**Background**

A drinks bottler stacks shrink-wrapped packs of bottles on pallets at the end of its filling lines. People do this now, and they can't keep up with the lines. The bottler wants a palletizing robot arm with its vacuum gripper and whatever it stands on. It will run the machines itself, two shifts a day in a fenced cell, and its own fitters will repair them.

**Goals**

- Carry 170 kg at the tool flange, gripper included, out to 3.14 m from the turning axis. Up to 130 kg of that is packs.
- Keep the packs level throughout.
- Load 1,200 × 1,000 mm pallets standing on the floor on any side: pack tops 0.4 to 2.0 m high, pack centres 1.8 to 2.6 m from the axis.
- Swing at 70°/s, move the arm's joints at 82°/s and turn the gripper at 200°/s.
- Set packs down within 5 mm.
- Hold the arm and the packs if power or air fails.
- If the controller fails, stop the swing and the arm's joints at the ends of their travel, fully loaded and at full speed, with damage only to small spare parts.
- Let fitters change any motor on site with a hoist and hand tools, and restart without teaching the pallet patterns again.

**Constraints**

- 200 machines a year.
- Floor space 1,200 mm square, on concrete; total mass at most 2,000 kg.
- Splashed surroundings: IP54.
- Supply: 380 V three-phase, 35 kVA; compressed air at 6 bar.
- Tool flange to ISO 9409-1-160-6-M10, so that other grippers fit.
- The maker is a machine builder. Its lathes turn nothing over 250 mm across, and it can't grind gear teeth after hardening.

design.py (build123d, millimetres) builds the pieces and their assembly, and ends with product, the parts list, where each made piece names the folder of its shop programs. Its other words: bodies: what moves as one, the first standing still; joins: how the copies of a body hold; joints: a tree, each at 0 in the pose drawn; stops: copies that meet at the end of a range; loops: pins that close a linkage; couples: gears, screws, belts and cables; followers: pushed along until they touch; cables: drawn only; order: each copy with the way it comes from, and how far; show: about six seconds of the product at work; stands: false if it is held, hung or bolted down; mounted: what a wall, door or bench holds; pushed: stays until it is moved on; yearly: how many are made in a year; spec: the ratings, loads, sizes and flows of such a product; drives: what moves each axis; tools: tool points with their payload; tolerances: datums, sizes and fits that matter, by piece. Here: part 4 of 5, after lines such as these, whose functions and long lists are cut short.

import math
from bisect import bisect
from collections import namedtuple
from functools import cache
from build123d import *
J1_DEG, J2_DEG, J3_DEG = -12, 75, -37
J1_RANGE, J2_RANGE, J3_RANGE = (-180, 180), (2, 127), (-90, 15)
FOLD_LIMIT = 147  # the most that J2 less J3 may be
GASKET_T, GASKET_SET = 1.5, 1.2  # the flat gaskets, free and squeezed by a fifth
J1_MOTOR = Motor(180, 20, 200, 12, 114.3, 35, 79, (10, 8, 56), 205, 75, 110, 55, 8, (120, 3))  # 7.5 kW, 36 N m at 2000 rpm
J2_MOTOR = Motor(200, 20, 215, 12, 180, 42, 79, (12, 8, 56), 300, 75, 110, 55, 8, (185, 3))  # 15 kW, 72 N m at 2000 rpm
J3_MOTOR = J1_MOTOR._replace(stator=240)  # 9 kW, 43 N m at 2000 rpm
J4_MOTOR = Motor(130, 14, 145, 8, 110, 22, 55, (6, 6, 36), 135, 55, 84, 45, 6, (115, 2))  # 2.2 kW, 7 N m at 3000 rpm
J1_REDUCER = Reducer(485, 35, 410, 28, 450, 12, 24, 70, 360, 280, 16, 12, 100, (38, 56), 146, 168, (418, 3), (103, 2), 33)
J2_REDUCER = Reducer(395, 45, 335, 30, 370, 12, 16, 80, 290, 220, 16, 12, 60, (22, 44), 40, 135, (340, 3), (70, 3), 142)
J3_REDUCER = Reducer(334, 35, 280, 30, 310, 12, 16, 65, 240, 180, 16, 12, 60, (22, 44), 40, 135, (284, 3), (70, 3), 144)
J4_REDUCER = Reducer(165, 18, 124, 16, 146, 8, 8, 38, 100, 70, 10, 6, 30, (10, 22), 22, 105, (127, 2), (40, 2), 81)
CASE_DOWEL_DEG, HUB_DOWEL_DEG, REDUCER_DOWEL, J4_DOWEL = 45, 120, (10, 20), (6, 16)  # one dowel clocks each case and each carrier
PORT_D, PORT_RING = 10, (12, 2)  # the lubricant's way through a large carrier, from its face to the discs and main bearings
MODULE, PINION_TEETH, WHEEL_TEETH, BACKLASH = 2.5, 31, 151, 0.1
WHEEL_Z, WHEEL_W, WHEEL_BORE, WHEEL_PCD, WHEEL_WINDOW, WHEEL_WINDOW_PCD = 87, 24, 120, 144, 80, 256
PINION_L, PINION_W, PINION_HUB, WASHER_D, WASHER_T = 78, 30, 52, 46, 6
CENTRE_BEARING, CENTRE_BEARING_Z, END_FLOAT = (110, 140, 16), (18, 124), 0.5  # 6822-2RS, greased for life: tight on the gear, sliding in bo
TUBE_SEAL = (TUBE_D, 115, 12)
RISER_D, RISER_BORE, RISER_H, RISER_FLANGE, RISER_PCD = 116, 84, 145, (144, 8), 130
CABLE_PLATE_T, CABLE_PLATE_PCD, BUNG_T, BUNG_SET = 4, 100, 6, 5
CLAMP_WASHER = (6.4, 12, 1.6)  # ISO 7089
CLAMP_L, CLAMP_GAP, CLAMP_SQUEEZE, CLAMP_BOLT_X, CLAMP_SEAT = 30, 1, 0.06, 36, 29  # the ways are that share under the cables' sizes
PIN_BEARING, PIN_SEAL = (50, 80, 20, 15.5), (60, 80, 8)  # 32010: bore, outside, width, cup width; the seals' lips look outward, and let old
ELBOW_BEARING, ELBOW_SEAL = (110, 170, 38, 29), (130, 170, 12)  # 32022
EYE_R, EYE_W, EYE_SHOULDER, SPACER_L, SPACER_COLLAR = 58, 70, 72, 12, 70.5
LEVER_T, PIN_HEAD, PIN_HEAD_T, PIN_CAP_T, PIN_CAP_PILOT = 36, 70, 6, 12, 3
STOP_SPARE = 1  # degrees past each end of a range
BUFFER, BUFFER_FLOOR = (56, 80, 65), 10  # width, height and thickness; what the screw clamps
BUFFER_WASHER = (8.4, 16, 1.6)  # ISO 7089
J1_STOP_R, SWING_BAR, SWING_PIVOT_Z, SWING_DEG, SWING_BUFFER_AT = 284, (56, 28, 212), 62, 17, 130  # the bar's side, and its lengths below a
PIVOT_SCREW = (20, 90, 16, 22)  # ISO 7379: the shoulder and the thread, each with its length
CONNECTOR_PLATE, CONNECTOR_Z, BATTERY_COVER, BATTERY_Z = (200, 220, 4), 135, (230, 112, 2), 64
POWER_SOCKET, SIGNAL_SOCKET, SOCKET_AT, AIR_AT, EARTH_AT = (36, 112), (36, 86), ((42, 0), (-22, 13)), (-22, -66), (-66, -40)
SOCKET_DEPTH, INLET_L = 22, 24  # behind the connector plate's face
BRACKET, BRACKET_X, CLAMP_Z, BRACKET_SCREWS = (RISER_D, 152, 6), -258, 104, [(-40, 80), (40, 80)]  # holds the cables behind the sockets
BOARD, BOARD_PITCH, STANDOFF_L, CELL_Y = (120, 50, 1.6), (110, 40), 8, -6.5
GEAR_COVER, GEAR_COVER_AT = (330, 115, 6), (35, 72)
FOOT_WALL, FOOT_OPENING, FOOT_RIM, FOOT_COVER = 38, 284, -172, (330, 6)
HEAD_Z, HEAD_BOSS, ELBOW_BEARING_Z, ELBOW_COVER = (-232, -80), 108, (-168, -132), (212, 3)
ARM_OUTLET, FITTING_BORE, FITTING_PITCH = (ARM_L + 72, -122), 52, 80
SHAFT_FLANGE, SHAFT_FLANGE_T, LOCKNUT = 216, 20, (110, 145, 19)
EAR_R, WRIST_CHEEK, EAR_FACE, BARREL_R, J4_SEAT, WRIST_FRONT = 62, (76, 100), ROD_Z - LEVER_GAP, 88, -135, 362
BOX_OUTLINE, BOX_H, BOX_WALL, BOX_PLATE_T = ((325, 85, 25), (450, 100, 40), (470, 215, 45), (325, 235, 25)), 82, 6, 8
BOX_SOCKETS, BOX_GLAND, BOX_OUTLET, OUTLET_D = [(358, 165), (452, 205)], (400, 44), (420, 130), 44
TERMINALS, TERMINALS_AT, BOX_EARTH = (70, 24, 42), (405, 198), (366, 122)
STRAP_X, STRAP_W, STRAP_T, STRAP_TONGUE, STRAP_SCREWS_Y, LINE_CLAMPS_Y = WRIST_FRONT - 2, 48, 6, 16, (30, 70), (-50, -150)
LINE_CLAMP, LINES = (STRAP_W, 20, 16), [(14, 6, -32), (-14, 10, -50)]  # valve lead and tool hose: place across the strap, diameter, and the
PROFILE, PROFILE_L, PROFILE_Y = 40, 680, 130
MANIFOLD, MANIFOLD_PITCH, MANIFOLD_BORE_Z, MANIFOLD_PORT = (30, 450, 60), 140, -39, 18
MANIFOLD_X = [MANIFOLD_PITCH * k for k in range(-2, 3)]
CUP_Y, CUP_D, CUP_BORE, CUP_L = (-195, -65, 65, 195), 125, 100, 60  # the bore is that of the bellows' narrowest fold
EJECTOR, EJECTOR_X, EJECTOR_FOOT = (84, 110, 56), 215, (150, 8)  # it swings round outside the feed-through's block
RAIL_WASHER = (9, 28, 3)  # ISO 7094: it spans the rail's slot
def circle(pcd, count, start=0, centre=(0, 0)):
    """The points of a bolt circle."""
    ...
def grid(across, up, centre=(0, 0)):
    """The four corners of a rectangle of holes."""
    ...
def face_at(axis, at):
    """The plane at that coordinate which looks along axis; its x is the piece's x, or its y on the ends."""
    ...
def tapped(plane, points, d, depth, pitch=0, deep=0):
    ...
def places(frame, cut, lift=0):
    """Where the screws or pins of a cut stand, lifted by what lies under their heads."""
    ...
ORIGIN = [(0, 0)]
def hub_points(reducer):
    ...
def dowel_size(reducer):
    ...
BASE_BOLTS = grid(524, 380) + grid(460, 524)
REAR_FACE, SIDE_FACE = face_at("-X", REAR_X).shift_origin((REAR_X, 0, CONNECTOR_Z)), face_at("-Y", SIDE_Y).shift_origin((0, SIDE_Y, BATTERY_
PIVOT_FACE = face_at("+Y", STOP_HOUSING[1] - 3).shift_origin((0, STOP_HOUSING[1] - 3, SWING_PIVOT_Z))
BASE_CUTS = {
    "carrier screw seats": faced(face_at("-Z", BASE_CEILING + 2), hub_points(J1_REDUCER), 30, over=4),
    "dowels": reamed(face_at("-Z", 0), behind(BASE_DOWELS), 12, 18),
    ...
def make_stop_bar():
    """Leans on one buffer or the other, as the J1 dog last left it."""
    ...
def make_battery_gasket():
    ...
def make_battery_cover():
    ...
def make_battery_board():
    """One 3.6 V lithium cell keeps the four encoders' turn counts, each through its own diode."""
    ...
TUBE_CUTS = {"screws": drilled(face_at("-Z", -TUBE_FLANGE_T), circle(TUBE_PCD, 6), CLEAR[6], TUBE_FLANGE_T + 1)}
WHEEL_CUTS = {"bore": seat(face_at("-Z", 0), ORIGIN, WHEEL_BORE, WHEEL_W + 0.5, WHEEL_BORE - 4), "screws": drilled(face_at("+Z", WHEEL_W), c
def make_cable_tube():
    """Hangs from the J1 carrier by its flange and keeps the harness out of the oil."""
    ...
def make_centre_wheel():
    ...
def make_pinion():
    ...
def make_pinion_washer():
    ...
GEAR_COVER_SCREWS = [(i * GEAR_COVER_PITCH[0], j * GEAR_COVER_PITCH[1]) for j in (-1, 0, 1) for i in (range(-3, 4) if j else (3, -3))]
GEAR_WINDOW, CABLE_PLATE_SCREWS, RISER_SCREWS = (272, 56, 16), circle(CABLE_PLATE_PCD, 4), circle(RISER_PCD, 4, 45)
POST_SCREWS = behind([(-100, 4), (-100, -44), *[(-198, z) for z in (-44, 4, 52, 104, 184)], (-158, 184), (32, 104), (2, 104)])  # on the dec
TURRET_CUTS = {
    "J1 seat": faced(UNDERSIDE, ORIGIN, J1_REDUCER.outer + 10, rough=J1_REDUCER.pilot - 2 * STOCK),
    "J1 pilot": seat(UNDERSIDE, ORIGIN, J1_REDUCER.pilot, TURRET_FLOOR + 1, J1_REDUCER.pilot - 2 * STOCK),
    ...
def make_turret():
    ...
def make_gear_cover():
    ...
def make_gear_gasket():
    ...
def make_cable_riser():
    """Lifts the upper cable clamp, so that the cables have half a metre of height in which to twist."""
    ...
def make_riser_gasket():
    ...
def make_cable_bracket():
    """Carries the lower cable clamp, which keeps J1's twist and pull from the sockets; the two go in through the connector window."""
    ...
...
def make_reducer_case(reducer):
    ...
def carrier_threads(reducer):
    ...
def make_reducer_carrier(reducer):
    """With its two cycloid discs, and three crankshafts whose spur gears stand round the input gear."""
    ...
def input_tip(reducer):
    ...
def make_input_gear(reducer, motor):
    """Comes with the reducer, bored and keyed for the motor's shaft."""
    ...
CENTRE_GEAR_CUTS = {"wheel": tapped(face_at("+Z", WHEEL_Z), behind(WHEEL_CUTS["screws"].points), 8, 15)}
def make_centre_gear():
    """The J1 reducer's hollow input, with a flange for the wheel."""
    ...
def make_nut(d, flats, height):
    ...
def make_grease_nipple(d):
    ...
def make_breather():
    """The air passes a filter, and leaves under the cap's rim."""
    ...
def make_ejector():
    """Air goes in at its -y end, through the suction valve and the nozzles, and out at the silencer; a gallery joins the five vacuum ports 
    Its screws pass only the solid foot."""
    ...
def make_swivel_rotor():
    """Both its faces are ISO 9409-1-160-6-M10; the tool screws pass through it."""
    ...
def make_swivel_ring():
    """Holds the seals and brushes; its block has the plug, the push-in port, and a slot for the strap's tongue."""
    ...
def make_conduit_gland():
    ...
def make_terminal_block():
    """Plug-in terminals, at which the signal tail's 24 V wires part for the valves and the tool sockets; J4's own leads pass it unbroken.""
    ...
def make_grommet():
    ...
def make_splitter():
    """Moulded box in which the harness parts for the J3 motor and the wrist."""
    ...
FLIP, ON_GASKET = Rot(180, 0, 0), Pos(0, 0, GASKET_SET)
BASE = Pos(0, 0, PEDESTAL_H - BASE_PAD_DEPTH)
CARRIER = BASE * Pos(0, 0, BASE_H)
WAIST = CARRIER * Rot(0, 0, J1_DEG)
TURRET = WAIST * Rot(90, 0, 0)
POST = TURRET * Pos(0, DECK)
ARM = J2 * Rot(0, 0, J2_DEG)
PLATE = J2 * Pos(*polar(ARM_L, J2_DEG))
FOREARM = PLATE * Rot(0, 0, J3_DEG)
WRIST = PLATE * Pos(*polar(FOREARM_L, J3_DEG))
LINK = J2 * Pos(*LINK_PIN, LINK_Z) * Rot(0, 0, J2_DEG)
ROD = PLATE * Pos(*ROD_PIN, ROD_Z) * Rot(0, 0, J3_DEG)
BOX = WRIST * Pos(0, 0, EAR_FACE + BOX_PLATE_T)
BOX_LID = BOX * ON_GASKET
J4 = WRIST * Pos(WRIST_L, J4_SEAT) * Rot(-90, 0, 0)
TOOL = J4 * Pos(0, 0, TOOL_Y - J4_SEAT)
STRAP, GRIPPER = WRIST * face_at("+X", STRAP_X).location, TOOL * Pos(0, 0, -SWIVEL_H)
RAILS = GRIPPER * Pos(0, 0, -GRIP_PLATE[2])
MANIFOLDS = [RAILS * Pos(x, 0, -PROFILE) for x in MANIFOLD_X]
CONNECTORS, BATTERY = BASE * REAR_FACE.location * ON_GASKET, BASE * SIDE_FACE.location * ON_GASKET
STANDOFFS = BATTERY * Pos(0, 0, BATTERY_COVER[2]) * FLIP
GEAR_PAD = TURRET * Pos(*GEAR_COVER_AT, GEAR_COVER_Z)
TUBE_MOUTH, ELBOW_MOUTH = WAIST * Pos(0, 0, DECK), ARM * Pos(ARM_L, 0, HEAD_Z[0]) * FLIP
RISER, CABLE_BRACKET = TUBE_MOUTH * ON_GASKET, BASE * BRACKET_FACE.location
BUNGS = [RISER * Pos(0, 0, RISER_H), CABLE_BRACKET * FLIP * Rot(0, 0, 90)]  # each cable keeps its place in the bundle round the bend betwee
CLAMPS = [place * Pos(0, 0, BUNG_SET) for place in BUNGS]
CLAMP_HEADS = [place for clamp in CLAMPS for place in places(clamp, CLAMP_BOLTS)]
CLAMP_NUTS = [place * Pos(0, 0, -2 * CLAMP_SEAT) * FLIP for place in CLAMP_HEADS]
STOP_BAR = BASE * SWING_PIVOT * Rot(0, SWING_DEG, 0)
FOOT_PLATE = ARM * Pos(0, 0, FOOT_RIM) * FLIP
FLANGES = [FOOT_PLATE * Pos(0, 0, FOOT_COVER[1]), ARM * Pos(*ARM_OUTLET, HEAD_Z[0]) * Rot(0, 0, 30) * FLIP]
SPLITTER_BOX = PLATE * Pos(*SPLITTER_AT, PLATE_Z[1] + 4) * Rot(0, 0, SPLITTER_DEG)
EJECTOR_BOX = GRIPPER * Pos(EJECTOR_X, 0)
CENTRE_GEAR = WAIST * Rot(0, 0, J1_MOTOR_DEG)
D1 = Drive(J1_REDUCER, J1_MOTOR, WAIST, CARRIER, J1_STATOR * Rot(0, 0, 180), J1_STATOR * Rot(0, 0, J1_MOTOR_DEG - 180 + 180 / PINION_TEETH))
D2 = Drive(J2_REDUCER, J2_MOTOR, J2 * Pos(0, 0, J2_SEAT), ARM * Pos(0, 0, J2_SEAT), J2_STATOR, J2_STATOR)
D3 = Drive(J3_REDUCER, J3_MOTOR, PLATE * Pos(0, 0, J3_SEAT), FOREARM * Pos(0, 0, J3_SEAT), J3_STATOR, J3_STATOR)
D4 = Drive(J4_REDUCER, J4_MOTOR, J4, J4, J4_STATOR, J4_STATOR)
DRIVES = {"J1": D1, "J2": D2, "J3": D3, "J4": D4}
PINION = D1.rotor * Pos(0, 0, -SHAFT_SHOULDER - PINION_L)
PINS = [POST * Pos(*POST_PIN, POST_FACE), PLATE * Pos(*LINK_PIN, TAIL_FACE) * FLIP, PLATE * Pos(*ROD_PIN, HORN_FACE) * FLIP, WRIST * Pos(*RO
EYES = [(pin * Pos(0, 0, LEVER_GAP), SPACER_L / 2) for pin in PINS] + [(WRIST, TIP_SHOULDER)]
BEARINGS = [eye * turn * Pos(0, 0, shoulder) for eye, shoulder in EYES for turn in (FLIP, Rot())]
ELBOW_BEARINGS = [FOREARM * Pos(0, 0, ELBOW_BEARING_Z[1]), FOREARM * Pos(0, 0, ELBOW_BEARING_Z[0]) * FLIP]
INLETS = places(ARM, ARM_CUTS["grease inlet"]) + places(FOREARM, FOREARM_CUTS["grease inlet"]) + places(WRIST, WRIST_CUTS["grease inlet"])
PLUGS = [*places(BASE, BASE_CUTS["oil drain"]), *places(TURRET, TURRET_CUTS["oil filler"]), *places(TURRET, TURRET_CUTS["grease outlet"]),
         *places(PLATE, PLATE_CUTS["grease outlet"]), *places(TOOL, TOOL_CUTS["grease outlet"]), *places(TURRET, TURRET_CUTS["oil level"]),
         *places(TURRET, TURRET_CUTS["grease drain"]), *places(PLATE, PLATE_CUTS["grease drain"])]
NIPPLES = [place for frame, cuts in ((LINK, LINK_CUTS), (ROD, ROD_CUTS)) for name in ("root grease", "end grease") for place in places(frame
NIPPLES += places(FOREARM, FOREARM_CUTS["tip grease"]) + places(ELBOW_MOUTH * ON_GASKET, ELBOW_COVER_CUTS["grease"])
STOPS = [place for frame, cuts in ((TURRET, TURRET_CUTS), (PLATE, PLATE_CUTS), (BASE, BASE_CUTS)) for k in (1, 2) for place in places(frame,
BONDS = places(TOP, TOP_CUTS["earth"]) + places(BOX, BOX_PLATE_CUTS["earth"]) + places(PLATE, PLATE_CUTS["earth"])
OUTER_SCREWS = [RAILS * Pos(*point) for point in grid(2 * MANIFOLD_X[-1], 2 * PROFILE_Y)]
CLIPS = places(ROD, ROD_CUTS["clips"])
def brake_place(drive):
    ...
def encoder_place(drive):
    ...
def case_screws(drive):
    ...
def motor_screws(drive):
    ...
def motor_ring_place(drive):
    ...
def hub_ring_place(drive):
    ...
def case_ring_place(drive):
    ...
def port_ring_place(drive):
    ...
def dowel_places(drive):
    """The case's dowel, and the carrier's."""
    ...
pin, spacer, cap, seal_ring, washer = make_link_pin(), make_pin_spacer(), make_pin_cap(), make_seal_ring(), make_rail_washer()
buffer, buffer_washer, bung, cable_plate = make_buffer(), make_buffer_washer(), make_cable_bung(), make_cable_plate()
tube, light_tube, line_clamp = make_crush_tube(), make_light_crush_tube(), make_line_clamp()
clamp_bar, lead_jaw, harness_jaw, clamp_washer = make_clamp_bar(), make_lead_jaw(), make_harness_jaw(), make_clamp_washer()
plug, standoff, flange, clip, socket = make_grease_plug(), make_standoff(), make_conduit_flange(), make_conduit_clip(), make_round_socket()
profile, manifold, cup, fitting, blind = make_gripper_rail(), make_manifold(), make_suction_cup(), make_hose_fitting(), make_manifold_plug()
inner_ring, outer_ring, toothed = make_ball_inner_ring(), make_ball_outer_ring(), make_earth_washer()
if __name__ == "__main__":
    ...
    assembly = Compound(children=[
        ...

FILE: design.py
        CONNECTORS * Pos(*AIR_AT) * FLIP * make_nut(16, 24, 8),  # Air inlet nut-1
        BASE * SIDE_FACE.location * make_battery_gasket(),  # Battery gasket-1
        BATTERY * make_battery_cover(),  # Battery cover-1
        *[place * make_button_screw(10) for place in places(BASE, BASE_CUTS["battery cover screws"], GASKET_SET + BATTERY_COVER[2])],  # Battery cover screw
        *[STANDOFFS * Pos(*point) * standoff for point in grid(*BOARD_PITCH)],  # Standoff
        STANDOFFS * Pos(0, 0, STANDOFF_L) * make_battery_board(),  # Battery board-1
        *[STANDOFFS * Pos(*point, STANDOFF_L + BOARD[2]) * make_cap_screw(3, 6) for point in grid(*BOARD_PITCH)],  # Board screw
        CABLE_BRACKET * make_cable_bracket(),  # Cable bracket-1
        *[place * make_cap_screw(8, 20) for place in places(BASE, BASE_CUTS["bracket screws"], BRACKET[2])],  # Bracket screw
        STOP_BAR * make_stop_bar(),  # Stop bar-1
        BASE * PIVOT_FACE.location * make_pivot_screw(),  # Pivot screw-1

        D1.carrier * make_reducer_carrier(J1_REDUCER),  # J1 reducer carrier-1
        D1.case * make_reducer_case(J1_REDUCER),  # J1 reducer case-1
        case_ring_place(D1) * make_o_ring(*J1_REDUCER.ring),  # J1 case O ring-1
        hub_ring_place(D1) * make_o_ring(*J1_REDUCER.hub_ring),  # J1 hub O ring-1
        port_ring_place(D1) * make_o_ring(*PORT_RING),  # Port O ring-1
        *[place * make_dowel(*REDUCER_DOWEL) for place in dowel_places(D1)],  # J1 dowel
        *[place * make_cap_screw(12, 55) for place in case_screws(D1)],  # J1 case screw
        *[place * make_cap_screw(16, 55) for place in places(BASE, BASE_CUTS["carrier screw seats"])],  # J1 carrier screw
        CARRIER * Pos(0, 0, -J1_REDUCER.reach) * make_cable_tube(),  # Cable tube-1
        *[place * make_cap_screw(6, 20) for place in places(CARRIER * Pos(0, 0, -J1_REDUCER.reach), TUBE_CUTS["screws"])],  # Tube screw
        TUBE_MOUTH * FLIP * make_lip_seal(*TUBE_SEAL),  # Tube seal-1
        TUBE_MOUTH * make_riser_gasket(),  # Riser gasket-1
        RISER * make_cable_riser(),  # Cable riser-1
        *[place * make_cap_screw(6, 20) for place in places(TURRET, TURRET_CUTS["riser screws"], GASKET_SET + RISER_FLANGE[1])],  # Riser screw
        *[place * bung for place in BUNGS],  # Cable bung
        *[place * clamp_bar for place in CLAMPS],  # Clamp bar
        *[place * lead_jaw for place in CLAMPS],  # Lead jaw
        *[place * harness_jaw for place in CLAMPS],  # Harness jaw
        *[place * clamp_washer for place in CLAMP_HEADS + CLAMP_NUTS],  # Clamp washer
        *[place * Pos(0, 0, CLAMP_WASHER[2]) * make_cap_screw(6, 70) for place in CLAMP_HEADS],  # Clamp bolt
        *[place * Pos(0, 0, CLAMP_WASHER[2]) * make_nut(6, 10, 5.2) for place in CLAMP_NUTS],  # Clamp nut
        *[place * Pos(0, 0, CLAMP_L) * cable_plate for place in CLAMPS],  # Cable plate
        *[place * Pos(*point, CLAMP_L + CABLE_PLATE_T) * make_cap_screw(6, 50) for place in CLAMPS for point in CABLE_PLATE_SCREWS],  # Cable plate screw
        CENTRE_GEAR * make_centre_gear(),  # J1 centre gear-1
        *[WAIST * Pos(0, 0, z) * inner_ring for z in CENTRE_BEARING_Z],  # Centre bearing inner ring
        *[WAIST * Pos(0, 0, z) * outer_ring for z in CENTRE_BEARING_Z],  # Centre bearing outer ring
        CENTRE_GEAR * Pos(0, 0, WHEEL_Z) * make_centre_wheel(),  # Centre wheel-1
        *[place * make_cap_screw(8, 35) for place in places(CENTRE_GEAR * Pos(0, 0, WHEEL_Z), WHEEL_CUTS["screws"])],  # Wheel screw
        PINION * make_pinion(),  # Pinion-1
        PINION * FLIP * make_pinion_washer(),  # Pinion washer-1
        PINION * FLIP * Pos(0, 0, WASHER_T) * make_cap_screw(8, 35),  # J1 shaft screw-1
        D1.stator * make_motor_stator(J1_MOTOR),  # J1 motor stator-1
        D1.rotor * make_motor_rotor(J1_MOTOR),  # J1 motor rotor-1
        brake_place(D1) * make_motor_brake(J1_MOTOR),  # J1 motor brake-1
        encoder_place(D1) * make_motor_encoder(J1_MOTOR),  # J1 motor encoder-1
        encoder_place(D1) * Pos(0, 0, J1_MOTOR.cap_l) * make_encoder_lid(),  # J1 encoder lid-1
        D1.rotor * make_key(J1_MOTOR),  # J1 key-1
        motor_ring_place(D1) * make_o_ring(*J1_MOTOR.ring),  # J1 motor O ring-1
        *[place * make_cap_screw(12, 40) for place in motor_screws(D1)],  # J1 motor screw

        TURRET * make_turret(),  # Turret-1
        GEAR_PAD * make_gear_gasket(),  # Gear gasket-1
        GEAR_PAD * ON_GASKET * make_gear_cover(),  # Gear cover-1
        *[place * make_button_screw(16) for place in places(TURRET, TURRET_CUTS["cover screws"], GASKET_SET + GEAR_COVER[2])],  # Gear cover screw
        POST * make_post(),  # Post-1
        *[place * make_dowel(12, 28) for place in places(TURRET, TURRET_CUTS["post dowels"], -14)],  # Dowel
        *[place * make_cap_screw(16, 80) for place in places(POST, POST_CUTS["screw seats"])],  # Post screw

        D2.case * make_reducer_case(J2_REDUCER),  # J2 reducer case-1
        D2.carrier * make_reducer_carrier(J2_REDUCER),  # J2 reducer carrier-1
        D2.rotor * make_input_gear(J2_REDUCER, J2_MOTOR),  # J2 input gear-1
        case_ring_place(D2) * make_o_ring(*J2_REDUCER.ring),  # J2 case O ring-1
        hub_ring_place(D2) * make_o_ring(*J2_REDUCER.hub_ring),  # J2 hub O ring-1
        port_ring_place(D2) * make_o_ring(*PORT_RING),  # Port O ring-2
        *[place * make_dowel(*REDUCER_DOWEL) for place in dowel_places(D2)],  # J2 dowel
        *[place * make_cap_screw(12, 65) for place in case_screws(D2)],  # J2 case screw
        *[place * make_cap_screw(16, 60) for place in places(ARM, ARM_CUTS["carrier screw seats"])],  # J2 carrier screw
        D2.rotor * Pos(0, 0, input_tip(J2_REDUCER)) * FLIP * make_cap_screw(8, 55),  # J2 shaft screw-1
        D2.stator * make_motor_stator(J2_MOTOR),  # J2 motor stator-1
        D2.rotor * make_motor_rotor(J2_MOTOR),  # J2 motor rotor-1
        brake_place(D2) * make_motor_brake(J2_MOTOR),  # J2 motor brake-1
        encoder_place(D2) * make_motor_encoder(J2_MOTOR),  # J2 motor encoder-1
        encoder_place(D2) * Pos(0, 0, J2_MOTOR.cap_l) * make_encoder_lid(),  # J2 encoder lid-1
        D2.rotor * make_key(J2_MOTOR),  # J2 key-1
        motor_ring_place(D2) * make_o_ring(*J2_MOTOR.ring),  # J2 motor O ring-1
        *[place * make_cap_screw(12, 40) for place in motor_screws(D2)],  # J2 motor screw

        ARM * make_lower_arm(),  # Lower arm-1
        FOOT_PLATE * make_foot_cover(),  # Foot cover-1
        *[place * make_button_screw(16) for place in places(ARM, ARM_CUTS["foot cover screws"], FOOT_COVER[1])],  # Foot cover screw
        ELBOW_MOUTH * make_elbow_gasket(),  # Elbow gasket-1
        ELBOW_MOUTH * ON_GASKET * make_elbow_cover(),  # Elbow cover-1
        *[place * make_button_screw(12) for place in places(ARM, ARM_CUTS["elbow cover screws"], GASKET_SET + ELBOW_COVER[1])],  # Elbow cover screw
        *[place * flange for place in FLANGES],  # Conduit flange
        *[FLANGES[0] * Pos(*point, 6) * make_cap_screw(6, 12) for point in circle(FITTING_PITCH, 2)],  # Foot flange screw
        *[FLANGES[1] * Pos(*point, 6) * make_cap_screw(6, 16) for point in circle(FITTING_PITCH, 2)],  # Outlet flange screw
        *[place * tube for place in STOPS[:2] + STOPS[6:]],  # Crush tube
        *[place * light_tube for place in STOPS[2:4]],  # Light crush tube
        *[place * buffer for place in STOPS[4:6]],  # Buffer
        *[place * Pos(0, 0, BUFFER_FLOOR) * buffer_washer for place in STOPS],  # Buffer washer
        *[place * Pos(0, 0, BUFFER_FLOOR + BUFFER_WASHER[2]) * make_cap_screw(8, 25) for place in STOPS],  # Stop screw

        FOREARM * make_elbow_shaft(),  # Elbow shaft-1
        *[place * make_bearing_cup(*ELBOW_BEARING) for place in ELBOW_BEARINGS],  # Elbow bearing cup
        *[place * make_bearing_cone(*ELBOW_BEARING) for place in ELBOW_BEARINGS],  # Elbow bearing cone
        FOREARM * Pos(0, 0, HEAD_Z[1] - ELBOW_SEAL[2]) * make_lip_seal(*ELBOW_SEAL),  # Elbow seal-1
        FOREARM * Pos(0, 0, ELBOW_BEARING_Z[0] - ELBOW_BEARING[2] - LOCKNUT[2]) * make_locknut(),  # Locknut-1
        PLATE * make_elbow_plate(),  # Elbow plate-1
        SPLITTER_BOX * make_splitter(),  # Harness splitter-1
        *[place * make_cap_screw(8, 25) for place in places(PLATE, PLATE_CUTS["splitter screws"], 12)],  # Splitter screw

        D3.case * make_reducer_case(J3_REDUCER),  # J3 reducer case-1
        D3.carrier * make_reducer_carrier(J3_REDUCER),  # J3 reducer carrier-1
        D3.rotor * make_input_gear(J3_REDUCER, J3_MOTOR),  # J3 input gear-1
        case_ring_place(D3) * make_o_ring(*J3_REDUCER.ring),  # J3 case O ring-1
        hub_ring_place(D3) * make_o_ring(*J3_REDUCER.hub_ring),  # J3 hub O ring-1
        port_ring_place(D3) * make_o_ring(*PORT_RING),  # Port O ring-3
        *[place * make_dowel(*REDUCER_DOWEL) for place in dowel_places(D3)],  # J3 dowel
        *[place * make_cap_screw(12, 55) for place in case_screws(D3)],  # J3 case screw
        *[FOREARM * Pos(*point, SHAFT_TOP - SHAFT_FLANGE_T) * FLIP * make_cap_screw(16, 80) for point in hub_points(J3_REDUCER)],  # J3 carrier screw
        D3.rotor * Pos(0, 0, input_tip(J3_REDUCER)) * FLIP * make_cap_screw(8, 55),  # J3 shaft screw-1
        D3.stator * make_motor_stator(J3_MOTOR),  # J3 motor stator-1
        D3.rotor * make_motor_rotor(J3_MOTOR),  # J3 motor rotor-1
        brake_place(D3) * make_motor_brake(J3_MOTOR),  # J3 motor brake-1
        encoder_place(D3) * make_motor_encoder(J3_MOTOR),  # J3 motor encoder-1
        encoder_place(D3) * Pos(0, 0, J3_MOTOR.cap_l) * make_encoder_lid(),  # J3 encoder lid-1
        D3.rotor * make_key(J3_MOTOR),  # J3 key-1
        motor_ring_place(D3) * make_o_ring(*J3_MOTOR.ring),  # J3 motor O ring-1
        *[place * make_cap_screw(12, 40) for place in motor_screws(D3)],  # J3 motor screw

        FOREARM * make_forearm(),  # Forearm-1
        LINK * make_rear_link(),  # Rear link-1
        ROD * make_upper_rod(),  # Upper rod-1
        *[place * clip for place in CLIPS],  # Conduit clip
        *[place * Pos(0, 0, 2) * make_button_screw(12) for place in CLIPS],  # Clip screw
        *[place * pin for place in PINS],  # Link pin
        *[place * seal_ring for place in PINS],  # Seal ring
        *[place * Pos(0, 0, SPACER_L + PIN_BEARING[2]) * spacer for place in PINS],  # Pin spacer
        *[place * Pos(0, 0, PIN_CAP_Z) * cap for place in PINS],  # Pin cap
        *[place * Pos(0, 0, PIN_CAP_Z + PIN_CAP_T) * make_cap_screw(16, 40) for place in PINS],  # Pin screw
        *[place * make_bearing_cup(*PIN_BEARING) for place in BEARINGS],  # Pivot bearing cup
        *[place * make_bearing_cone(*PIN_BEARING) for place in BEARINGS],  # Pivot bearing cone
        *[place * Pos(0, 0, PIN_BEARING[2] + 1) * make_lip_seal(*PIN_SEAL) for place in BEARINGS],  # Pivot seal
        *[place * make_grease_nipple(6) for place in NIPPLES],  # Pivot nipple

        WRIST * make_wrist_housing(),  # Wrist housing-1
        WRIST * make_wrist_shaft(),  # Wrist shaft-1
        WRIST * make_wrist_sleeve(),  # Wrist sleeve-1
        WRIST * Pos(0, 0, -TIP_SHOULDER) * make_wrist_spacer(),  # Wrist spacer-1
        *[place * make_cap_screw(8, 25) for place in places(WRIST, WRIST_SHAFT_CUTS["screws"])],  # Wrist shaft screw
        WRIST * Pos(0, 0, -EAR_FACE) * FLIP * make_cap_screw(16, 50),  # Wrist end screw-1
        BOX * make_box_plate(),  # Box plate-1
        *[place * make_cap_screw(8, 20) for place in places(WRIST, WRIST_CUTS["box screws"], BOX_PLATE_T)],  # Box plate screw
        BOX * Pos(*TERMINALS_AT) * make_terminal_block(),  # Terminal block-1
        *[place * make_cap_screw(4, 10) for place in places(BOX, BOX_PLATE_CUTS["terminal screws"], 5)],  # Terminal screw
        BOX * Pos(*BOX_OUTLET) * make_grommet(),  # Grommet-1
        BOX * make_box_gasket(),  # Box gasket-1
        BOX_LID * make_junction_box(),  # Junction box-1
        *[place * make_cap_screw(6, 90) for place in places(BOX_LID, BOX_CUTS["screws"])],  # Box screw
        *[place * socket for place in places(BOX_LID, BOX_CUTS["sockets"])],  # Tool socket
        *[place * make_conduit_gland() for place in places(BOX_LID, BOX_CUTS["gland"])],  # Conduit gland

        D4.case * make_reducer_case(J4_REDUCER),  # J4 reducer case-1
        D4.carrier * make_reducer_carrier(J4_REDUCER),  # J4 reducer carrier-1
        D4.rotor * make_input_gear(J4_REDUCER, J4_MOTOR),  # J4 input gear-1
        case_ring_place(D4) * make_o_ring(*J4_REDUCER.ring),  # J4 case O ring-1
        hub_ring_place(D4) * make_o_ring(*J4_REDUCER.hub_ring),  # J4 hub O ring-1
        *[place * make_dowel(*J4_DOWEL) for place in dowel_places(D4)],  # J4 dowel
        *[place * make_cap_screw(8, 35) for place in case_screws(D4)],  # J4 case screw
        *[place * make_cap_screw(10, 35) for place in places(TOOL, TOOL_CUTS["carrier screws"])],  # J4 carrier screw
        D4.rotor * Pos(0, 0, input_tip(J4_REDUCER)) * FLIP * make_cap_screw(6, 55),  # J4 shaft screw-1
        D4.stator * make_motor_stator(J4_MOTOR),  # J4 motor stator-1
        D4.rotor * make_motor_rotor(J4_MOTOR),  # J4 motor rotor-1
        brake_place(D4) * make_motor_brake(J4_MOTOR),  # J4 motor brake-1
        encoder_place(D4) * make_motor_encoder(J4_MOTOR),  # J4 motor encoder-1
        encoder_place(D4) * Pos(0, 0, J4_MOTOR.cap_l) * make_encoder_lid(),  # J4 encoder lid-1
        D4.rotor * make_key(J4_MOTOR),  # J4 key-1
        motor_ring_place(D4) * make_o_ring(*J4_MOTOR.ring),  # J4 motor O ring-1
        *[place * make_cap_screw(8, 30) for place in motor_screws(D4)],  # J4 motor screw
        *[place * make_grease_nipple(10) for place in INLETS],  # Grease nipple
        *[place * plug for place in PLUGS],  # Grease plug
        *[place * make_breather() for place in places(TURRET, TURRET_CUTS["breather"])],  # Breather

        TOOL * make_tool_flange(),  # Tool flange-1
        *[place * Pos(*TOOL_DOWEL[0], -6) * make_dowel(10, 18) for place in (TOOL, GRIPPER)],  # Tool dowel
        TOOL * make_swivel_rotor(),  # Swivel rotor-1
        TOOL * make_swivel_ring(),  # Swivel ring-1
        STRAP * make_torque_strap(),  # Torque strap-1
        *[place * make_cap_screw(8, 25) for place in places(WRIST, WRIST_CUTS["strap screws"], STRAP_T)],  # Strap screw
        *[place * line_clamp for place in places(STRAP, STRAP_CUTS["clamp screws"])],  # Line clamp
        *[place * make_cap_screw(6, 25) for place in places(STRAP, STRAP_CUTS["clamp screws"], LINE_CLAMP[2])],  # Line clamp screw
        GRIPPER * make_gripper_plate(),  # Gripper plate-1
        GRIPPER * make_centring_ring(),  # Centring ring-1
        *[RAILS * Pos(*point) * FLIP * make_cap_screw(10, 80) for point in TOOL_POINTS],  # Tool screw
        *[RAILS * Pos(0, y, -PROFILE / 2) * profile for y in (-PROFILE_Y, PROFILE_Y)],  # Gripper rail
        *[place * manifold for place in MANIFOLDS],  # Manifold
        *[GRIPPER * Pos(*point) * make_cap_screw(8, 65) for point in GRIP_SCREWS],  # Inner frame screw
        *[place * washer for place in OUTER_SCREWS],  # Rail washer
        *[place * Pos(0, 0, RAIL_WASHER[2]) * make_cap_screw(8, 55) for place in OUTER_SCREWS],  # Outer frame screw
        *[place * Pos(0, y, -MANIFOLD[2]) * cup for place in MANIFOLDS for y in CUP_Y],  # Suction cup
        *[places(place, MANIFOLD_CUTS["far end"])[0] * fitting for place in MANIFOLDS],  # Hose fitting
        *[places(place, MANIFOLD_CUTS["near end"])[0] * blind for place in MANIFOLDS],  # Manifold plug
        EJECTOR_BOX * make_ejector(),  # Ejector-1
        *[place * make_cap_screw(6, 20) for place in places(GRIPPER, GRIP_CUTS["ejector screws"], EJECTOR_FOOT[1])],  # Ejector screw
    ])


# ================================================================ product
def copies(name, first, last=None):
    """copies("Leg", 4) are the first four; copies("Leg", 2, 3) the second and third."""
    return [f"{name}-{k}" for k in (range(first, last + 1) if last else range(1, first + 1))]


def spot(frame, x=0, y=0, z=0):
    return [round(v, 3) for v in (frame * Pos(x, y, z)).position]


def way(frame, x=0, y=0, z=1):
    return [round(v, 6) for v in ((frame * Pos(x, y, z)).position - frame.position).normalized()]


def put(names, frame=Pos(), side=1, travel=150, along=(0, 0, 1)):
    """A step of the order: the copies come in from that side of the frame's z."""
    return {"put": [names] if isinstance(names, str) else names, "from": way(frame, *[side * v for v in along]), "travel": travel}


def group(name, steps, frame, side, travel, along=(0, 0, 1)):
    return [{"group": name, "steps": steps}, put("@" + name, frame, side, travel, along)]


def first(*names):
    return {"put": list(names)}


def male(d, pitch, start, end):
    return [{"male": True, "d": d, "pitch": pitch, "from": [0, 0, start], "to": [0, 0, end]}]


def female(*cuts):
    return [{"male": False, "d": cut.d, "pitch": cut.pitch, "from": spot(place), "to": spot(place, z=-cut.depth)} for cut in cuts for place in places(Pos(), cut)]

ORANGE, BLACK, DARK = "#f59410 paint", "#17171a paint", "#34353a paint"
MADE = {  # the ductile iron is EN-GJS-500-7; the foundry delivers the A356 castings heat-treated to T6
    "Foot": ("mild steel S235", ORANGE), "Leg": ("mild steel S235", ORANGE), "Rail": ("mild steel S235", ORANGE), "Gusset": ("mild steel S235", ORANGE), "Top plate": ("mild steel S235", ORANGE),
    "Base": ("cast iron", ORANGE), "Turret": ("ductile iron", ORANGE), "Post": ("ductile iron", ORANGE), "Lower arm": ("ductile iron", ORANGE), "Elbow plate": ("ductile iron", ORANGE),
    "Forearm": ("aluminium A356", ORANGE), "Rear link": ("ductile iron", ORANGE), "Upper rod": ("aluminium A356", ORANGE), "Wrist housing": ("aluminium A356", ORANGE), "Junction box": ("aluminium A356", "#f3b72c paint"),
    "Connector plate": ("mild steel S235", ORANGE), "Battery cover": ("steel DC01", BLACK), "Gear cover": ("mild steel S235", BLACK), "Cable plate": ("mild steel S235", BLACK),
    **{name: ("rubber NBR", "black rubber") for name in ("Gear gasket", "Connector gasket", "Battery gasket", "Elbow gasket", "Box gasket", "Riser gasket", "Cable bung")},
    "Foot cover": ("mild steel S235", ORANGE), "Elbow cover": ("steel DC01", ORANGE), "Box plate": ("mild steel S235", ORANGE), "Battery board": ("FR4", "green plastic"),
    "Cable tube": ("steel C45", "blackened steel"), "Centre wheel": ("alloy steel 42CrMo4", "steel"), "Pinion": ("alloy steel 42CrMo4", "steel"), "Pinion washer": ("steel C45", "blackened steel"),
    "Elbow shaft": ("alloy steel 42CrMo4", "steel"), "Link pin": ("alloy steel 42CrMo4", "blackened steel"), "Pin spacer": ("steel C45", "steel"), "Pin cap": ("steel C45", "blackened steel"),
    "Buffer": ("TPU", "#e89a20 plastic"), "Wrist shaft": ("alloy steel 42CrMo4", ORANGE), "Wrist sleeve": ("steel C45", "blackened steel"), "Wrist spacer": ("steel C45", "steel"),
    "Stop bar": ("alloy steel 42CrMo4", BLACK), "Seal ring": ("steel C45", "blackened steel"), "Cable riser": ("aluminium 6061-T6", BLACK), "Cable bracket": ("mild steel S235", BLACK),
    "Crush tube": ("aluminium 6063-T6", "aluminium"), "Light crush tube": ("aluminium 6063-T6", "aluminium"), "Torque strap": ("mild steel S235", ORANGE),
    **{name: ("PA12", "black plastic") for name in ("Clamp bar", "Lead jaw", "Harness jaw")},
    "Centring ring": ("aluminium 6061-T6", "aluminium"), "Tool flange": ("steel C45", "zinc steel"), "Gripper plate": ("aluminium 6061-T6", "aluminium"), "Gripper rail": ("aluminium 6063-T6", "aluminium"), "Manifold": ("aluminium 6061-T6", "aluminium")}
CAP_SCREWS = {  # class 12.9, set with threadlocker
    "Base bolt": "M20x50", "Socket screw": "M4x10", "Earth screw": "M6x16", "Bonding screw": "M6x8", "Board screw": "M3x6", "Tube screw": "M6x20", "Wheel screw": "M8x35", "Post screw": "M16x80",
    "Foot flange screw": "M6x12", "Outlet flange screw": "M6x16", "Bracket screw": "M8x20", "Riser screw": "M6x20", "Cable plate screw": "M6x50", "Clamp bolt": "M6x70",
    "J1 case screw": "M12x55", "J1 carrier screw": "M16x55", "J1 shaft screw": "M8x35", "J1 motor screw": "M12x40", "J2 case screw": "M12x65", "J2 carrier screw": "M16x60", "J2 shaft screw": "M8x55", "J2 motor screw": "M12x40",
    "J3 case screw": "M12x55", "J3 carrier screw": "M16x80", "J3 shaft screw": "M8x55", "J3 motor screw": "M12x40", "J4 case screw": "M8x35", "J4 carrier screw": "M10x35", "J4 shaft screw": "M6x55", "J4 motor screw": "M8x30",
    "Stop screw": "M8x25", "Splitter screw": "M8x25", "Pin screw": "M16x40", "Wrist shaft screw": "M8x25", "Wrist end screw": "M16x50", "Box plate screw": "M8x20", "Box screw": "M6x90", "Terminal screw": "M4x10",
    "Strap screw": "M8x25", "Line clamp screw": "M6x25", "Tool screw": "M10x80", "Inner frame screw": "M8x65", "Outer frame screw": "M8x55", "Ejector screw": "M6x20"}
BUTTON_SCREWS = {"Connector plate screw": 12, "Battery cover screw": 10, "Gear cover screw": 16, "Foot cover screw": 16, "Elbow cover screw": 12, "Clip screw": 12}


def bought(name, material, finish, grams, threads=None):
    return {"bought": name, "material": material, "finish": finish, "grams": grams} | ({"threads": threads} if threads else {})


def drive_pieces(axis, motor_name, brake, motor_kg, reducer_name, case, carrier, gear):
    """The parts of one axis's motor and reducer, which share out the catalogue's masses."""
    reducer, motor = DRIVES[axis][:2]
    motor_name = f"{axis} AC servo motor 380 V {motor_name}, with 24 V {brake} N m brake, thermal switch and 17-bit multi-turn encoder"
    reducer_name = f"{axis} cycloidal reducer {reducer_name}, with main bearings"
    end = tapped(face_at("-Z", -motor.shaft_l), ORIGIN, motor.end_screw, 28)
    return {
        f"{axis} motor stator": bought(motor_name, "steel", DARK, 560 * motor_kg), f"{axis} motor rotor": bought(motor_name, "steel", "steel", 270 * motor_kg, female(end)),
        f"{axis} motor brake": bought(motor_name, "steel", DARK, 145 * motor_kg), f"{axis} motor encoder": bought(motor_name, "aluminium", DARK, 24 * motor_kg),
        f"{axis} encoder lid": bought(motor_name, "aluminium", "white paint", motor_kg), f"{axis} key": bought("parallel key DIN 6885 A {}x{}x{}".format(*motor.key), "steel", "steel", round(math.prod(motor.key) * 0.0075)),
        f"{axis} reducer case": bought(reducer_name, "steel", ORANGE, case), f"{axis} reducer carrier": bought(reducer_name, "steel", "steel", carrier, female(*carrier_threads(reducer).values())),
        "J1 centre gear" if axis == "J1" else f"{axis} input gear": bought(reducer_name, "steel", "steel", gear, female(CENTRE_GEAR_CUTS["wheel"]) if axis == "J1" else None),
        f"{axis} dowel": {"bought": "ISO2338 {}x{}".format(*dowel_size(reducer))},
        **{f"{axis} {name} O ring": {"bought": "ORING {}x{}".format(*size), "material": "rubber NBR"} for name, size in (("case", reducer.ring), ("hub", reducer.hub_ring), ("motor", motor.ring))}}


PIECES = {
    **{name: {"folder": name.lower().replace(" ", "_"), "material": material, "finish": finish} for name, (material, finish) in MADE.items()},
    **{name: {"bought": f"ISO4762 {size}", "finish": "blackened steel"} for name, size in CAP_SCREWS.items()},
    **{name: {"bought": f"ISO7380 M6x{length}", "finish": "blackened steel"} for name, length in BUTTON_SCREWS.items()},
    **drive_pieces("J1", "7.5 kW 36 N m 2000 rpm", 45, 30, "hollow, 3920 N m, tilting moment 24,500 N m, ratio 33", 38000, 62000, 5500),
    **drive_pieces("J2", "15 kW 72 N m 2000 rpm", 100, 55, "7000 N m, ratio 142", 40000, 60000, 1300),
    **drive_pieces("J3", "9 kW 43 N m 2000 rpm", 60, 35, "4900 N m, ratio 144", 23000, 33000, 1300), **drive_pieces("J4", "2.2 kW 7 N m 3000 rpm", 16, 9, "412 N m, ratio 81", 3200, 2700, 430),
    "Dowel": {"bought": "ISO2338 12x28"}, "Tool dowel": {"bought": "ISO2338 10x18"}, "Standoff": {"bought": "STANDOFF M3x8"}, "Earth nut": {"bought": "ISO4032 M6"}, "Air inlet nut": {"bought": "ISO4035 M16x1.5"},
    "Pivot screw": bought("shoulder screw ISO 7379 20x90, thread M16", "steel", "blackened steel", 320, male(16, 2, -PIVOT_SCREW[1], -PIVOT_SCREW[1] - PIVOT_SCREW[3])),
    "Port O ring": {"bought": "ORING {}x{}".format(*PORT_RING), "material": "rubber NBR"}, "Buffer washer": {"bought": "ISO7089 M8"}, "Rail washer": bought("washer ISO 7094 9x28x3", "steel", "zinc steel", 13),
    "Clamp washer": {"bought": "ISO7089 M6"}, "Clamp nut": {"bought": "ISO4032 M6"}, "Line clamp": bought("twin line clamp for 10 and 6", "PP", "black plastic", 12),
    "Breather": bought("gearbox breather plug M16x1.5, with filter and sealing ring", "brass", "nickel", 50, male(16, 1.5, 0, -10)),
    **{name: bought("rotary feed-through ISO 9409-1-160, one air way to 10 bar and a slip ring of 6 poles, 24 V 2 A", "aluminium", "aluminium", grams) for name, grams in (("Swivel rotor", 3000), ("Swivel ring", 1400))},
    "Toothed washer": bought("toothed lock washer DIN 6798 A 6.4", "steel", "zinc steel", 0.4),
    "Centre bearing inner ring": bought("sealed ball bearing 6822-2RS 110x140x16", "steel", "steel", 280), "Centre bearing outer ring": bought("sealed ball bearing 6822-2RS 110x140x16", "steel", "steel", 220),
    "Elbow bearing cup": bought("tapered roller bearing 32022 110x170x38", "steel", "steel", 950), "Elbow bearing cone": bought("tapered roller bearing 32022 110x170x38", "steel", "steel", 2100),
    "Pivot bearing cup": bought("tapered roller bearing 32010 50x80x20", "steel", "steel", 120), "Pivot bearing cone": bought("tapered roller bearing 32010 50x80x20", "steel", "steel", 250),
    "Tube seal": bought("lip seal 90x115x12", "rubber NBR", "black rubber", 60), "Elbow seal": bought("lip seal 130x170x12", "rubber NBR", "black rubber", 140), "Pivot seal": bought("lip seal 60x80x8", "rubber NBR", "black rubber", 25),
    "Locknut": bought("self-locking bearing nut GUK M110x2", "steel", "steel", 970, [{"male": False, "d": LOCKNUT[0], "pitch": 2, "from": [0, 0, 0], "to": [0, 0, LOCKNUT[2]]}]),
    "Grease nipple": bought("grease nipple DIN 71412 A M10x1", "steel", "zinc steel", 7, male(10, 1, 0, -5.5)), "Pivot nipple": bought("grease nipple DIN 71412 A M6x1", "steel", "zinc steel", 3, male(6, 1, 0, -5.5)),
    "Grease plug": bought("taper screw plug DIN 906 M16x1.5, with thread sealant", "steel", "zinc steel", 12, male(16, 1.5, 0, -10)),
    "Power socket": bought("heavy-duty panel socket 24 B with seal, 10 poles of 70 A, 4 of 40 A and earth, 500 V", "aluminium", "grey paint", 420), "Signal socket": bought("heavy-duty panel socket 16 B with seal, 72 poles, 50 V 10 A", "aluminium", "grey paint", 330),
    "Air inlet": bought("push-in bulkhead union M16x1.5 for hose 10, with sealing ring", "brass", "nickel", 50, male(16, 1.5, 0, -INLET_L)), "Hose fitting": bought("push-in fitting M18x1.5 for hose 10, with sealing ring", "brass", "nickel", 40, male(MANIFOLD_PORT, 1.5, 0, -8)),
    "Manifold plug": bought("screw plug M18x1.5 with sealing ring", "brass", "nickel", 40, male(MANIFOLD_PORT, 1.5, 0, -10)), "Tool socket": bought("round panel socket M20x1.5 with seal and cap, 12 poles, 24 V 4 A", "PA6", "black plastic", 40, male(20, 1.5, 0, -8)),
    "Terminal block": bought("plug-in terminal block, 32 poles for 24 V 4 A, and earth", "PA6", "grey plastic", 90), "Grommet": bought("slit multi-cable grommet 44, four ways", "rubber EPDM", "black rubber", 20),
    "Conduit gland": bought("conduit gland M32x1.5 for conduit 32", "PA6", "black plastic", 40, male(32, 1.5, 0, -8)), "Conduit flange": bought("split conduit flange 40 with seal and strain relief", "PA6", "black plastic", 90),
    "Conduit clip": bought("conduit clip 32", "steel", "zinc steel", 30), "Harness splitter": bought("moulded harness splitter with plugs, 1 way in and 3 out", "PA6", "black plastic", 600),
    "Suction cup": bought("bellows suction cup 125, 1.5 folds, on a hollow M12 stem, with flow valve and sealing ring", "silicone", "white plastic", 190, male(12, 1.75, 12, 0)),
    "Ejector": bought("multi-stage vacuum ejector, 6 bar, with 24 V 2 W suction valve, open without current, 24 V 2 W blow-off valve, closed without current, check valve and vacuum switch", "aluminium", DARK, 1100)}
PIECES["Lower arm"]["inside"] = "#5a1410 paint"  # primer


def motor_parts(axis):
    return [f"{axis} motor stator-1", f"{axis} motor brake-1", f"{axis} motor encoder-1", f"{axis} encoder lid-1"]


def fixed_parts(axis):
    """What stands still with an axis's motor."""
    return [*motor_parts(axis), f"{axis} reducer case-1", f"{axis} case O ring-1", f"{axis} motor O ring-1", *copies(f"{axis} motor screw", 4), *copies(f"{axis} case screw", DRIVES[axis].reducer.screws), f"{axis} dowel-1"]


def port_rings(axis):
    return [] if axis == "J4" else [f"Port O ring-{axis[1]}"]


def output_parts(axis):
    return [f"{axis} reducer carrier-1", f"{axis} hub O ring-1", *port_rings(axis), f"{axis} dowel-2", *copies(f"{axis} carrier screw", DRIVES[axis].reducer.hub_screws)]


def rotor_parts(axis):
    return [f"{axis} motor rotor-1", f"{axis} key-1", f"{axis} shaft screw-1", *(["Pinion-1", "Pinion washer-1"] if axis == "J1" else [f"{axis} input gear-1"])]


def pin_parts(k):
    return [f"{name}-{k}" for name in ("Link pin", "Seal ring", "Pin spacer", "Pin cap", "Pin screw")] + copies("Pivot bearing cone", 2 * k - 1, 2 * k)


def eye_parts(k):
    return copies("Pivot bearing cup", 2 * k - 1, 2 * k) + copies("Pivot seal", 2 * k - 1, 2 * k)


def stop_parts(*numbers):
    """Stops 1 and 2 are J2's, 3 and 4 J3's, 5 and 6 J1's, and 7 is the fold's."""
    struck = [*copies("Crush tube", 2), *copies("Light crush tube", 2), *copies("Buffer", 2), "Crush tube-3"]
    return [part for k in numbers for part in (struck[k - 1], f"Buffer washer-{k}", f"Stop screw-{k}")]


BARS, CUPS = len(MANIFOLD_X), len(MANIFOLD_X) * len(CUP_Y)
BODIES = {
    "base": ["Base-1", *output_parts("J1")],
    "stop bar": ["Stop bar-1"],
    "turret": ["Turret-1", *fixed_parts("J1"), *fixed_parts("J2"), "Tube seal-1", "Centre bearing outer ring-2", "Gear gasket-1", "Gear cover-1", *copies("Gear cover screw", len(GEAR_COVER_SCREWS)), "Post-1", *copies("Dowel", 3, 4),
               *copies("Post screw", len(POST_SCREWS)), "Riser gasket-1", "Cable riser-1", *copies("Riser screw", 4), "Cable bung-1", "Cable plate-1", *copies("Cable plate screw", 4),
               "Clamp bar-1", "Lead jaw-1", "Harness jaw-1", *copies("Clamp bolt", 2), *copies("Clamp nut", 2), *copies("Clamp washer", 2), *copies("Clamp washer", 5, 6),
               *copies("Grease plug", 2, 3), *copies("Grease plug", 6, 7), "Breather-1", *stop_parts(1, 2), *pin_parts(1)],
    "lower arm": ["Lower arm-1", *output_parts("J2"), "Foot cover-1", *copies("Foot cover screw", 8), "Elbow gasket-1", "Elbow cover-1", *copies("Elbow cover screw", 6), *copies("Conduit flange", 2),
                  *copies("Foot flange screw", 2), *copies("Outlet flange screw", 2), *copies("Elbow bearing cup", 2), "Elbow seal-1", "Grease nipple-1", "Pivot nipple-6"],
    "forearm": ["Forearm-1", *output_parts("J3"), "Elbow shaft-1", *copies("Elbow bearing cone", 2), "Locknut-1", *eye_parts(5), "Grease nipple-2", "Pivot nipple-5", *stop_parts(7)],
    "elbow plate": ["Elbow plate-1", *fixed_parts("J3"), *stop_parts(3, 4), "Grease plug-4", "Grease plug-8", "Harness splitter-1", *copies("Splitter screw", 2), "Bonding screw-3", "Toothed washer-3",
                    *pin_parts(2), *pin_parts(3)],
    "rear link": ["Rear link-1", *eye_parts(1), *eye_parts(2), *copies("Pivot nipple", 2)],
    "upper rod": ["Upper rod-1", *eye_parts(3), *eye_parts(4), *copies("Pivot nipple", 3, 4), *copies("Conduit clip", len(CLIPS)), *copies("Clip screw", len(CLIPS))],
    "wrist": ["Wrist housing-1", *fixed_parts("J4"), *pin_parts(4), *copies("Pivot bearing cone", 9, 10), "Wrist shaft-1", "Wrist sleeve-1", "Wrist spacer-1", *copies("Wrist shaft screw", 4), "Wrist end screw-1",
              "Box plate-1", *copies("Box plate screw", 2), "Terminal block-1", *copies("Terminal screw", 2), "Bonding screw-2", "Toothed washer-2", "Grommet-1", "Box gasket-1", "Junction box-1",
              *copies("Box screw", 4), *copies("Tool socket", 2), "Conduit gland-1", "Grease nipple-3",
              "Swivel ring-1", "Torque strap-1", *copies("Strap screw", 2), *copies("Line clamp", 2), *copies("Line clamp screw", 2)],
    "gripper": ["Tool flange-1", *output_parts("J4"), "Grease plug-5", *copies("Tool dowel", 2), "Swivel rotor-1", "Gripper plate-1", "Centring ring-1", *copies("Tool screw", 6), *copies("Gripper rail", 2), *copies("Manifold", BARS),
                *copies("Inner frame screw", len(GRIP_SCREWS)), *copies("Rail washer", 4), *copies("Outer frame screw", 4), *copies("Suction cup", CUPS), *copies("Hose fitting", BARS),
                *copies("Manifold plug", BARS), "Ejector-1", *copies("Ejector screw", 2)],
    "J1 input": ["J1 centre gear-1", "Centre wheel-1", *copies("Wheel screw", 6), *copies("Centre bearing inner ring", 2)],
    **{f"{axis} rotor": rotor_parts(axis) for axis in DRIVES}}

LEVERS, EYE_OWNERS = ["Post-1", "Elbow plate-1", "Elbow plate-1", "Wrist housing-1"], ["Rear link-1", "Rear link-1", "Upper rod-1", "Upper rod-1", "Forearm-1"]
JOINS = [
    # MAG fillet welds
    *[[f"Leg-{k}", other, "weld"] for k in range(1, 5) for other in (f"Foot-{k}", f"Gusset-{2 * k - 1}", f"Gusset-{2 * k}", "Top plate-1", f"Rail-{k}", f"Rail-{k % 4 + 1}", f"Rail-{k + 4}", f"Rail-{k % 4 + 5}")],
    *[[f"Gusset-{k}", f"Foot-{(k + 1) // 2}", "weld"] for k in range(1, 9)], *[[rail, "Top plate-1", "weld"] for rail in copies("Rail", 5, 8)],
    # The dowels are m6 in H7, a light drive fit, and lie shut in between blind holes and slots
    *[[f"Dowel-{k}", "Top plate-1" if k < 3 else "Turret-1", "press"] for k in range(1, 5)], ["Tool dowel-1", "Tool flange-1", "press"], ["Tool dowel-2", "Swivel rotor-1", "press"],
    *[[f"{axis} dowel-{k}", f"{axis} reducer {part}-1", "press"] for axis in DRIVES for k, part in enumerate(("case", "carrier"), 1)],
    *[[standoff, "Battery cover-1", "press"] for standoff in copies("Standoff", 4)],
    ["Grommet-1", "Box plate-1", "press"], ["Tube seal-1", "Turret-1", "press"], ["Centring ring-1", "Gripper plate-1", "press"],
    *[[inner, "J1 centre gear-1", "press"] for inner in copies("Centre bearing inner ring", 2)],
    *[[part, "Lower arm-1", "press"] for part in (*copies("Elbow bearing cup", 2), "Elbow seal-1")],
    *[[f"Link pin-{k}", lever, "press"] for k, lever in enumerate(LEVERS, 1)],
    *[[part, owner, "press"] for k, owner in enumerate(EYE_OWNERS, 1) for part in eye_parts(k)]]


def hinge(name, on, moves, frame, side=1, limits=None):
    return {"name": name, "type": "hinge", "on": on, "moves": moves, "at": spot(frame), "axis": way(frame, z=side)} | ({"range": list(limits)} if limits else {})


# The ranges are the controller's, which also keeps the fold within its limit; on J1 to J3 and on the fold the stops stand just beyond them.
JOINTS = [
    hinge("J1", "base", "turret", WAIST, limits=[end - J1_DEG for end in J1_RANGE]),
    hinge("stop bar", "base", "stop bar", STOP_BAR * Rot(90, 0, 0), limits=(0, 2 * SWING_DEG)),
    hinge("J2", "turret", "lower arm", D2.case, limits=[end - J2_DEG for end in J2_RANGE]),
    hinge("elbow", "lower arm", "forearm", FOREARM * Pos(0, 0, sum(ELBOW_BEARING_Z) / 2), limits=[J2_DEG - J3_DEG - fold for fold in (FOLD_LIMIT + STOP_SPARE, J2_RANGE[0] - J3_RANGE[1])]),
    hinge("J3", "forearm", "elbow plate", D3.case, -1, [end - J3_DEG for end in J3_RANGE]),
    hinge("link foot", "turret", "rear link", LINK), hinge("wrist pivot", "forearm", "wrist", WRIST), hinge("rod root", "elbow plate", "upper rod", ROD),
    hinge("J4", "wrist", "gripper", J4, limits=(-360, 360)),
    hinge("J1 input", "turret", "J1 input", WAIST * Pos(0, 0, CENTRE_BEARING_Z[1])),
    *[hinge(f"{axis} rotor", on, f"{axis} rotor", DRIVES[axis].stator) for axis, on in zip(DRIVES, ("turret", "turret", "elbow plate", "wrist"))]]
COUPLES = [
    {"follows": "J1 input", "drive": "J1", "ratio": -J1_REDUCER.ratio, "between": ["J1 centre gear-1", "J1 reducer carrier-1"], "unit": True},
    {"follows": "J1 rotor", "drive": "J1 input", "ratio": -WHEEL_TEETH / PINION_TEETH, "between": ["Pinion-1", "Centre wheel-1"]},
    *[{"follows": f"{axis} rotor", "drive": axis, "ratio": DRIVES[axis].reducer.ratio, "between": [f"{axis} input gear-1", f"{axis} reducer carrier-1"], "unit": True} for axis in ("J2", "J3", "J4")]]


def motor_steps(axis):
    """The gear goes on the motor aside; the two are then lowered into mesh."""
    frame, gear = DRIVES[axis].stator, rotor_parts(axis)[3:]
    aside = [first(*motor_parts(axis), f"{axis} motor rotor-1"), put(f"{axis} key-1", DRIVES[axis].rotor, 1, 30, (1, 0, 0)), *[put(part, frame, -1) for part in gear],
             put(f"{axis} shaft screw-1", frame, -1), put(f"{axis} motor O ring-1", frame, -1)]
    return [*group(f"{axis} motor", aside, frame, 1, 200), put(copies(f"{axis} motor screw", 4), frame, 1, 60)]


def reducer_steps(axis):
    frame, parts = DRIVES[axis].case, [f"{axis} reducer case-1", f"{axis} reducer carrier-1"]
    aside = [first(*parts), put(f"{axis} dowel-1", frame, 1, 30), put(f"{axis} case O ring-1", frame), put(f"{axis} dowel-2", frame, -1, 30), put([f"{axis} hub O ring-1", *port_rings(axis)], frame, -1, 30)]
    if axis == "J1":  # both bearings are pressed onto the gear by their inner rings, and then slide into their seats
        bearing = lambda k: [f"Centre bearing inner ring-{k}", f"Centre bearing outer ring-{k}"]
        gear = [first("J1 centre gear-1"), put(bearing(1), frame, -1), put("Centre wheel-1", frame), put(copies("Wheel screw", 6), frame), put(bearing(2), frame)]
        aside += [*group("centre gear", gear, frame, 1, 150), put("Cable tube-1", frame, -1, 300), put(copies("Tube screw", 6), frame, -1, 40)]
    return [*group(f"{axis} reducer", aside, frame, -1, 260), put(copies(f"{axis} case screw", DRIVES[axis].reducer.screws), frame, -1, 80)]


def eye_steps(k):
    """Bearings, spacer and seals go into an eye from both sides; the seals' lips then hold the ring and the cap."""
    eye, (back, front) = EYES[k - 1][0], (2 * k - 1, 2 * k)
    bearing = lambda n: [f"Pivot bearing cup-{n}", f"Pivot bearing cone-{n}"]
    steps = [put(bearing(back), eye, -1, 60), put(f"Pin spacer-{k}" if k < 5 else "Wrist spacer-1", eye, 1, 130), put(bearing(front), eye, 1, 60),
             put(f"Pivot seal-{back}", eye, -1, 30), put(f"Pivot seal-{front}", eye, 1, 30), screwed_in("Pivot nipple", NIPPLES, k)]
    return steps + ([put(f"Seal ring-{k}", eye, -1, 30), put(f"Pin cap-{k}", eye, 1, 30)] if k < 5 else [])


def pin_steps(k):
    return [put(f"Link pin-{k}", PINS[k - 1], -1, 130), put(f"Pin screw-{k}", PINS[k - 1], 1, 50)]


def bond_steps(k):
    return [put(f"{name}-{k}", BONDS[k - 1], 1, 20) for name in ("Toothed washer", "Bonding screw")]


def screwed_in(name, seats, k):
    return put(f"{name}-{k}", seats[k - 1], 1, 20)


def stop_steps(*numbers):
    return [put(part, STOPS[k - 1], 1, 80) for k in numbers for part in stop_parts(k)]


def clamp_steps(k):
    """The clamp is closed on its cables aside, and then screwed down over the bung."""
    frame, across, pair = CLAMPS[k - 1], (0, 1, 0), lambda name, shift=0: copies(name, 2 * k - 1 + shift, 2 * k + shift)
    aside = [first(f"Lead jaw-{k}"), *[put(pair(name), frame, -1, 100, across) for name in ("Clamp washer", "Clamp bolt")],
             *[put(names, frame, 1, 100, across) for names in (f"Clamp bar-{k}", f"Harness jaw-{k}", pair("Clamp washer", 4), pair("Clamp nut"))]]
    return [put(f"Cable bung-{k}", frame, 1, 30), *group(f"cable clamp {k}", aside, frame, 1, 30), put(f"Cable plate-{k}", frame, 1, 30), put(copies("Cable plate screw", 4 * k - 3, 4 * k), frame, 1, 60)]


ORDER = [
    first(*copies("Foot", 4)), put(copies("Leg", 4), travel=50), put(copies("Rail", 4), travel=600), put(copies("Rail", 5, 8)), put(copies("Gusset", 8), travel=800), put("Top plate-1"),
    put(copies("Dowel", 2)), *bond_steps(1),
    *group("waist", [first("Turret-1"), *stop_steps(1, 2), *reducer_steps("J1"), put("Tube seal-1"),
                     *group("base", [first("Base-1"), screwed_in("Grease plug", PLUGS, 1), *stop_steps(5, 6), put("Stop bar-1", STOP_BAR, 1, 250),
                                     put("Pivot screw-1", along=(0, 1, 0))], BASE, -1, 150),
                     put(copies("J1 carrier screw", 12), side=-1, travel=260)], BASE, 1, 100),
    *[{"put": [f"Base bolt-{k}"], "path": [[0, 0, 60], [x, y, 0]]} for k, (x, y) in enumerate(BASE_BOLTS, 1)],
    *[screwed_in("Grease plug", PLUGS, k) for k in (2, 6)], put("Breather-1", travel=30), put("Gear gasket-1", TURRET), put("Gear cover-1", TURRET), put(copies("Gear cover screw", len(GEAR_COVER_SCREWS)), TURRET),
    put(copies("Dowel", 3, 4), travel=40), put("Riser gasket-1"), put("Cable riser-1"), put(copies("Riser screw", 4), travel=200), *clamp_steps(1),
    put("Post-1", travel=200), put(copies("Post screw", len(POST_SCREWS)), travel=90), *motor_steps("J1"), *reducer_steps("J2"),
    *group("lower arm", [first("Lower arm-1"), screwed_in("Grease nipple", INLETS, 1), put(["Elbow bearing cup-1", "Elbow bearing cone-1"], ARM), put("Elbow seal-1", ARM)], ARM, -1, 400),
    put(copies("J2 carrier screw", 12), ARM, -1, 280), put("Foot cover-1", ARM, -1), put(copies("Foot cover screw", 8), ARM, -1), put(copies("Conduit flange", 2), ARM, -1),
    put(copies("Foot flange screw", 2) + copies("Outlet flange screw", 2), ARM, -1),
    *motor_steps("J2"), *[screwed_in("Grease plug", PLUGS, k) for k in (3, 7)],
    *group("elbow", [first("Elbow plate-1"), *stop_steps(3, 4), *reducer_steps("J3"),
                     *group("forearm", [first("Forearm-1"), screwed_in("Grease nipple", INLETS, 2), *stop_steps(7), *eye_steps(5)], PLATE, -1, 200),
                     put("Elbow shaft-1", PLATE, -1), put(copies("J3 carrier screw", 12), PLATE, -1, 320)], PLATE, 1, 250),
    put(["Elbow bearing cup-2", "Elbow bearing cone-2"], PLATE, -1), put("Locknut-1", PLATE, -1), put("Elbow gasket-1", PLATE, -1), put("Elbow cover-1", PLATE, -1), put(copies("Elbow cover screw", 6), PLATE, -1),
    screwed_in("Pivot nipple", NIPPLES, 6), *motor_steps("J3"), *[screwed_in("Grease plug", PLUGS, k) for k in (4, 8)], put("Harness splitter-1", PLATE), put(copies("Splitter screw", 2), PLATE), *bond_steps(3),
    *group("rear link", [first("Rear link-1"), *eye_steps(1), *eye_steps(2)], LINK, 1, 250, (0, 1, 0)), *pin_steps(1), *pin_steps(2),
    *group("wrist", [first("Wrist housing-1"), screwed_in("Grease nipple", INLETS, 3), *reducer_steps("J4"),
                     *group("tool flange", [first("Tool flange-1"), put("Tool dowel-1", J4, -1), screwed_in("Grease plug", PLUGS, 5)], J4, -1, 150),
                     put(copies("J4 carrier screw", 6), J4, -1)], WRIST, 1, 250, (1, 0, 0)),
    put("Wrist shaft-1", WRIST, 1, 220), put(copies("Wrist shaft screw", 4), WRIST), put("Wrist sleeve-1", WRIST, -1), put("Wrist end screw-1", WRIST, -1),
    *group("upper rod", [first("Upper rod-1"), *eye_steps(3), *eye_steps(4), put(copies("Conduit clip", len(CLIPS)), ROD, -1), put(copies("Clip screw", len(CLIPS)), ROD, -1)], ROD, 1, 250, (0, 1, 0)),
    *pin_steps(3), *pin_steps(4),
    *motor_steps("J4"), put("Box plate-1", BOX), put(copies("Box plate screw", 2), BOX), put(["Terminal block-1", "Grommet-1"], BOX), put(copies("Terminal screw", 2), BOX), *bond_steps(2),
    put("Box gasket-1", BOX), put("Junction box-1", BOX), put(copies("Box screw", 4), BOX), put(copies("Tool socket", 2), BOX), put("Conduit gland-1", travel=40),
    put("Torque strap-1", STRAP, 1, 40), *[put(copies(name, 2), STRAP, 1, 40) for name in ("Strap screw", "Line clamp", "Line clamp screw")],
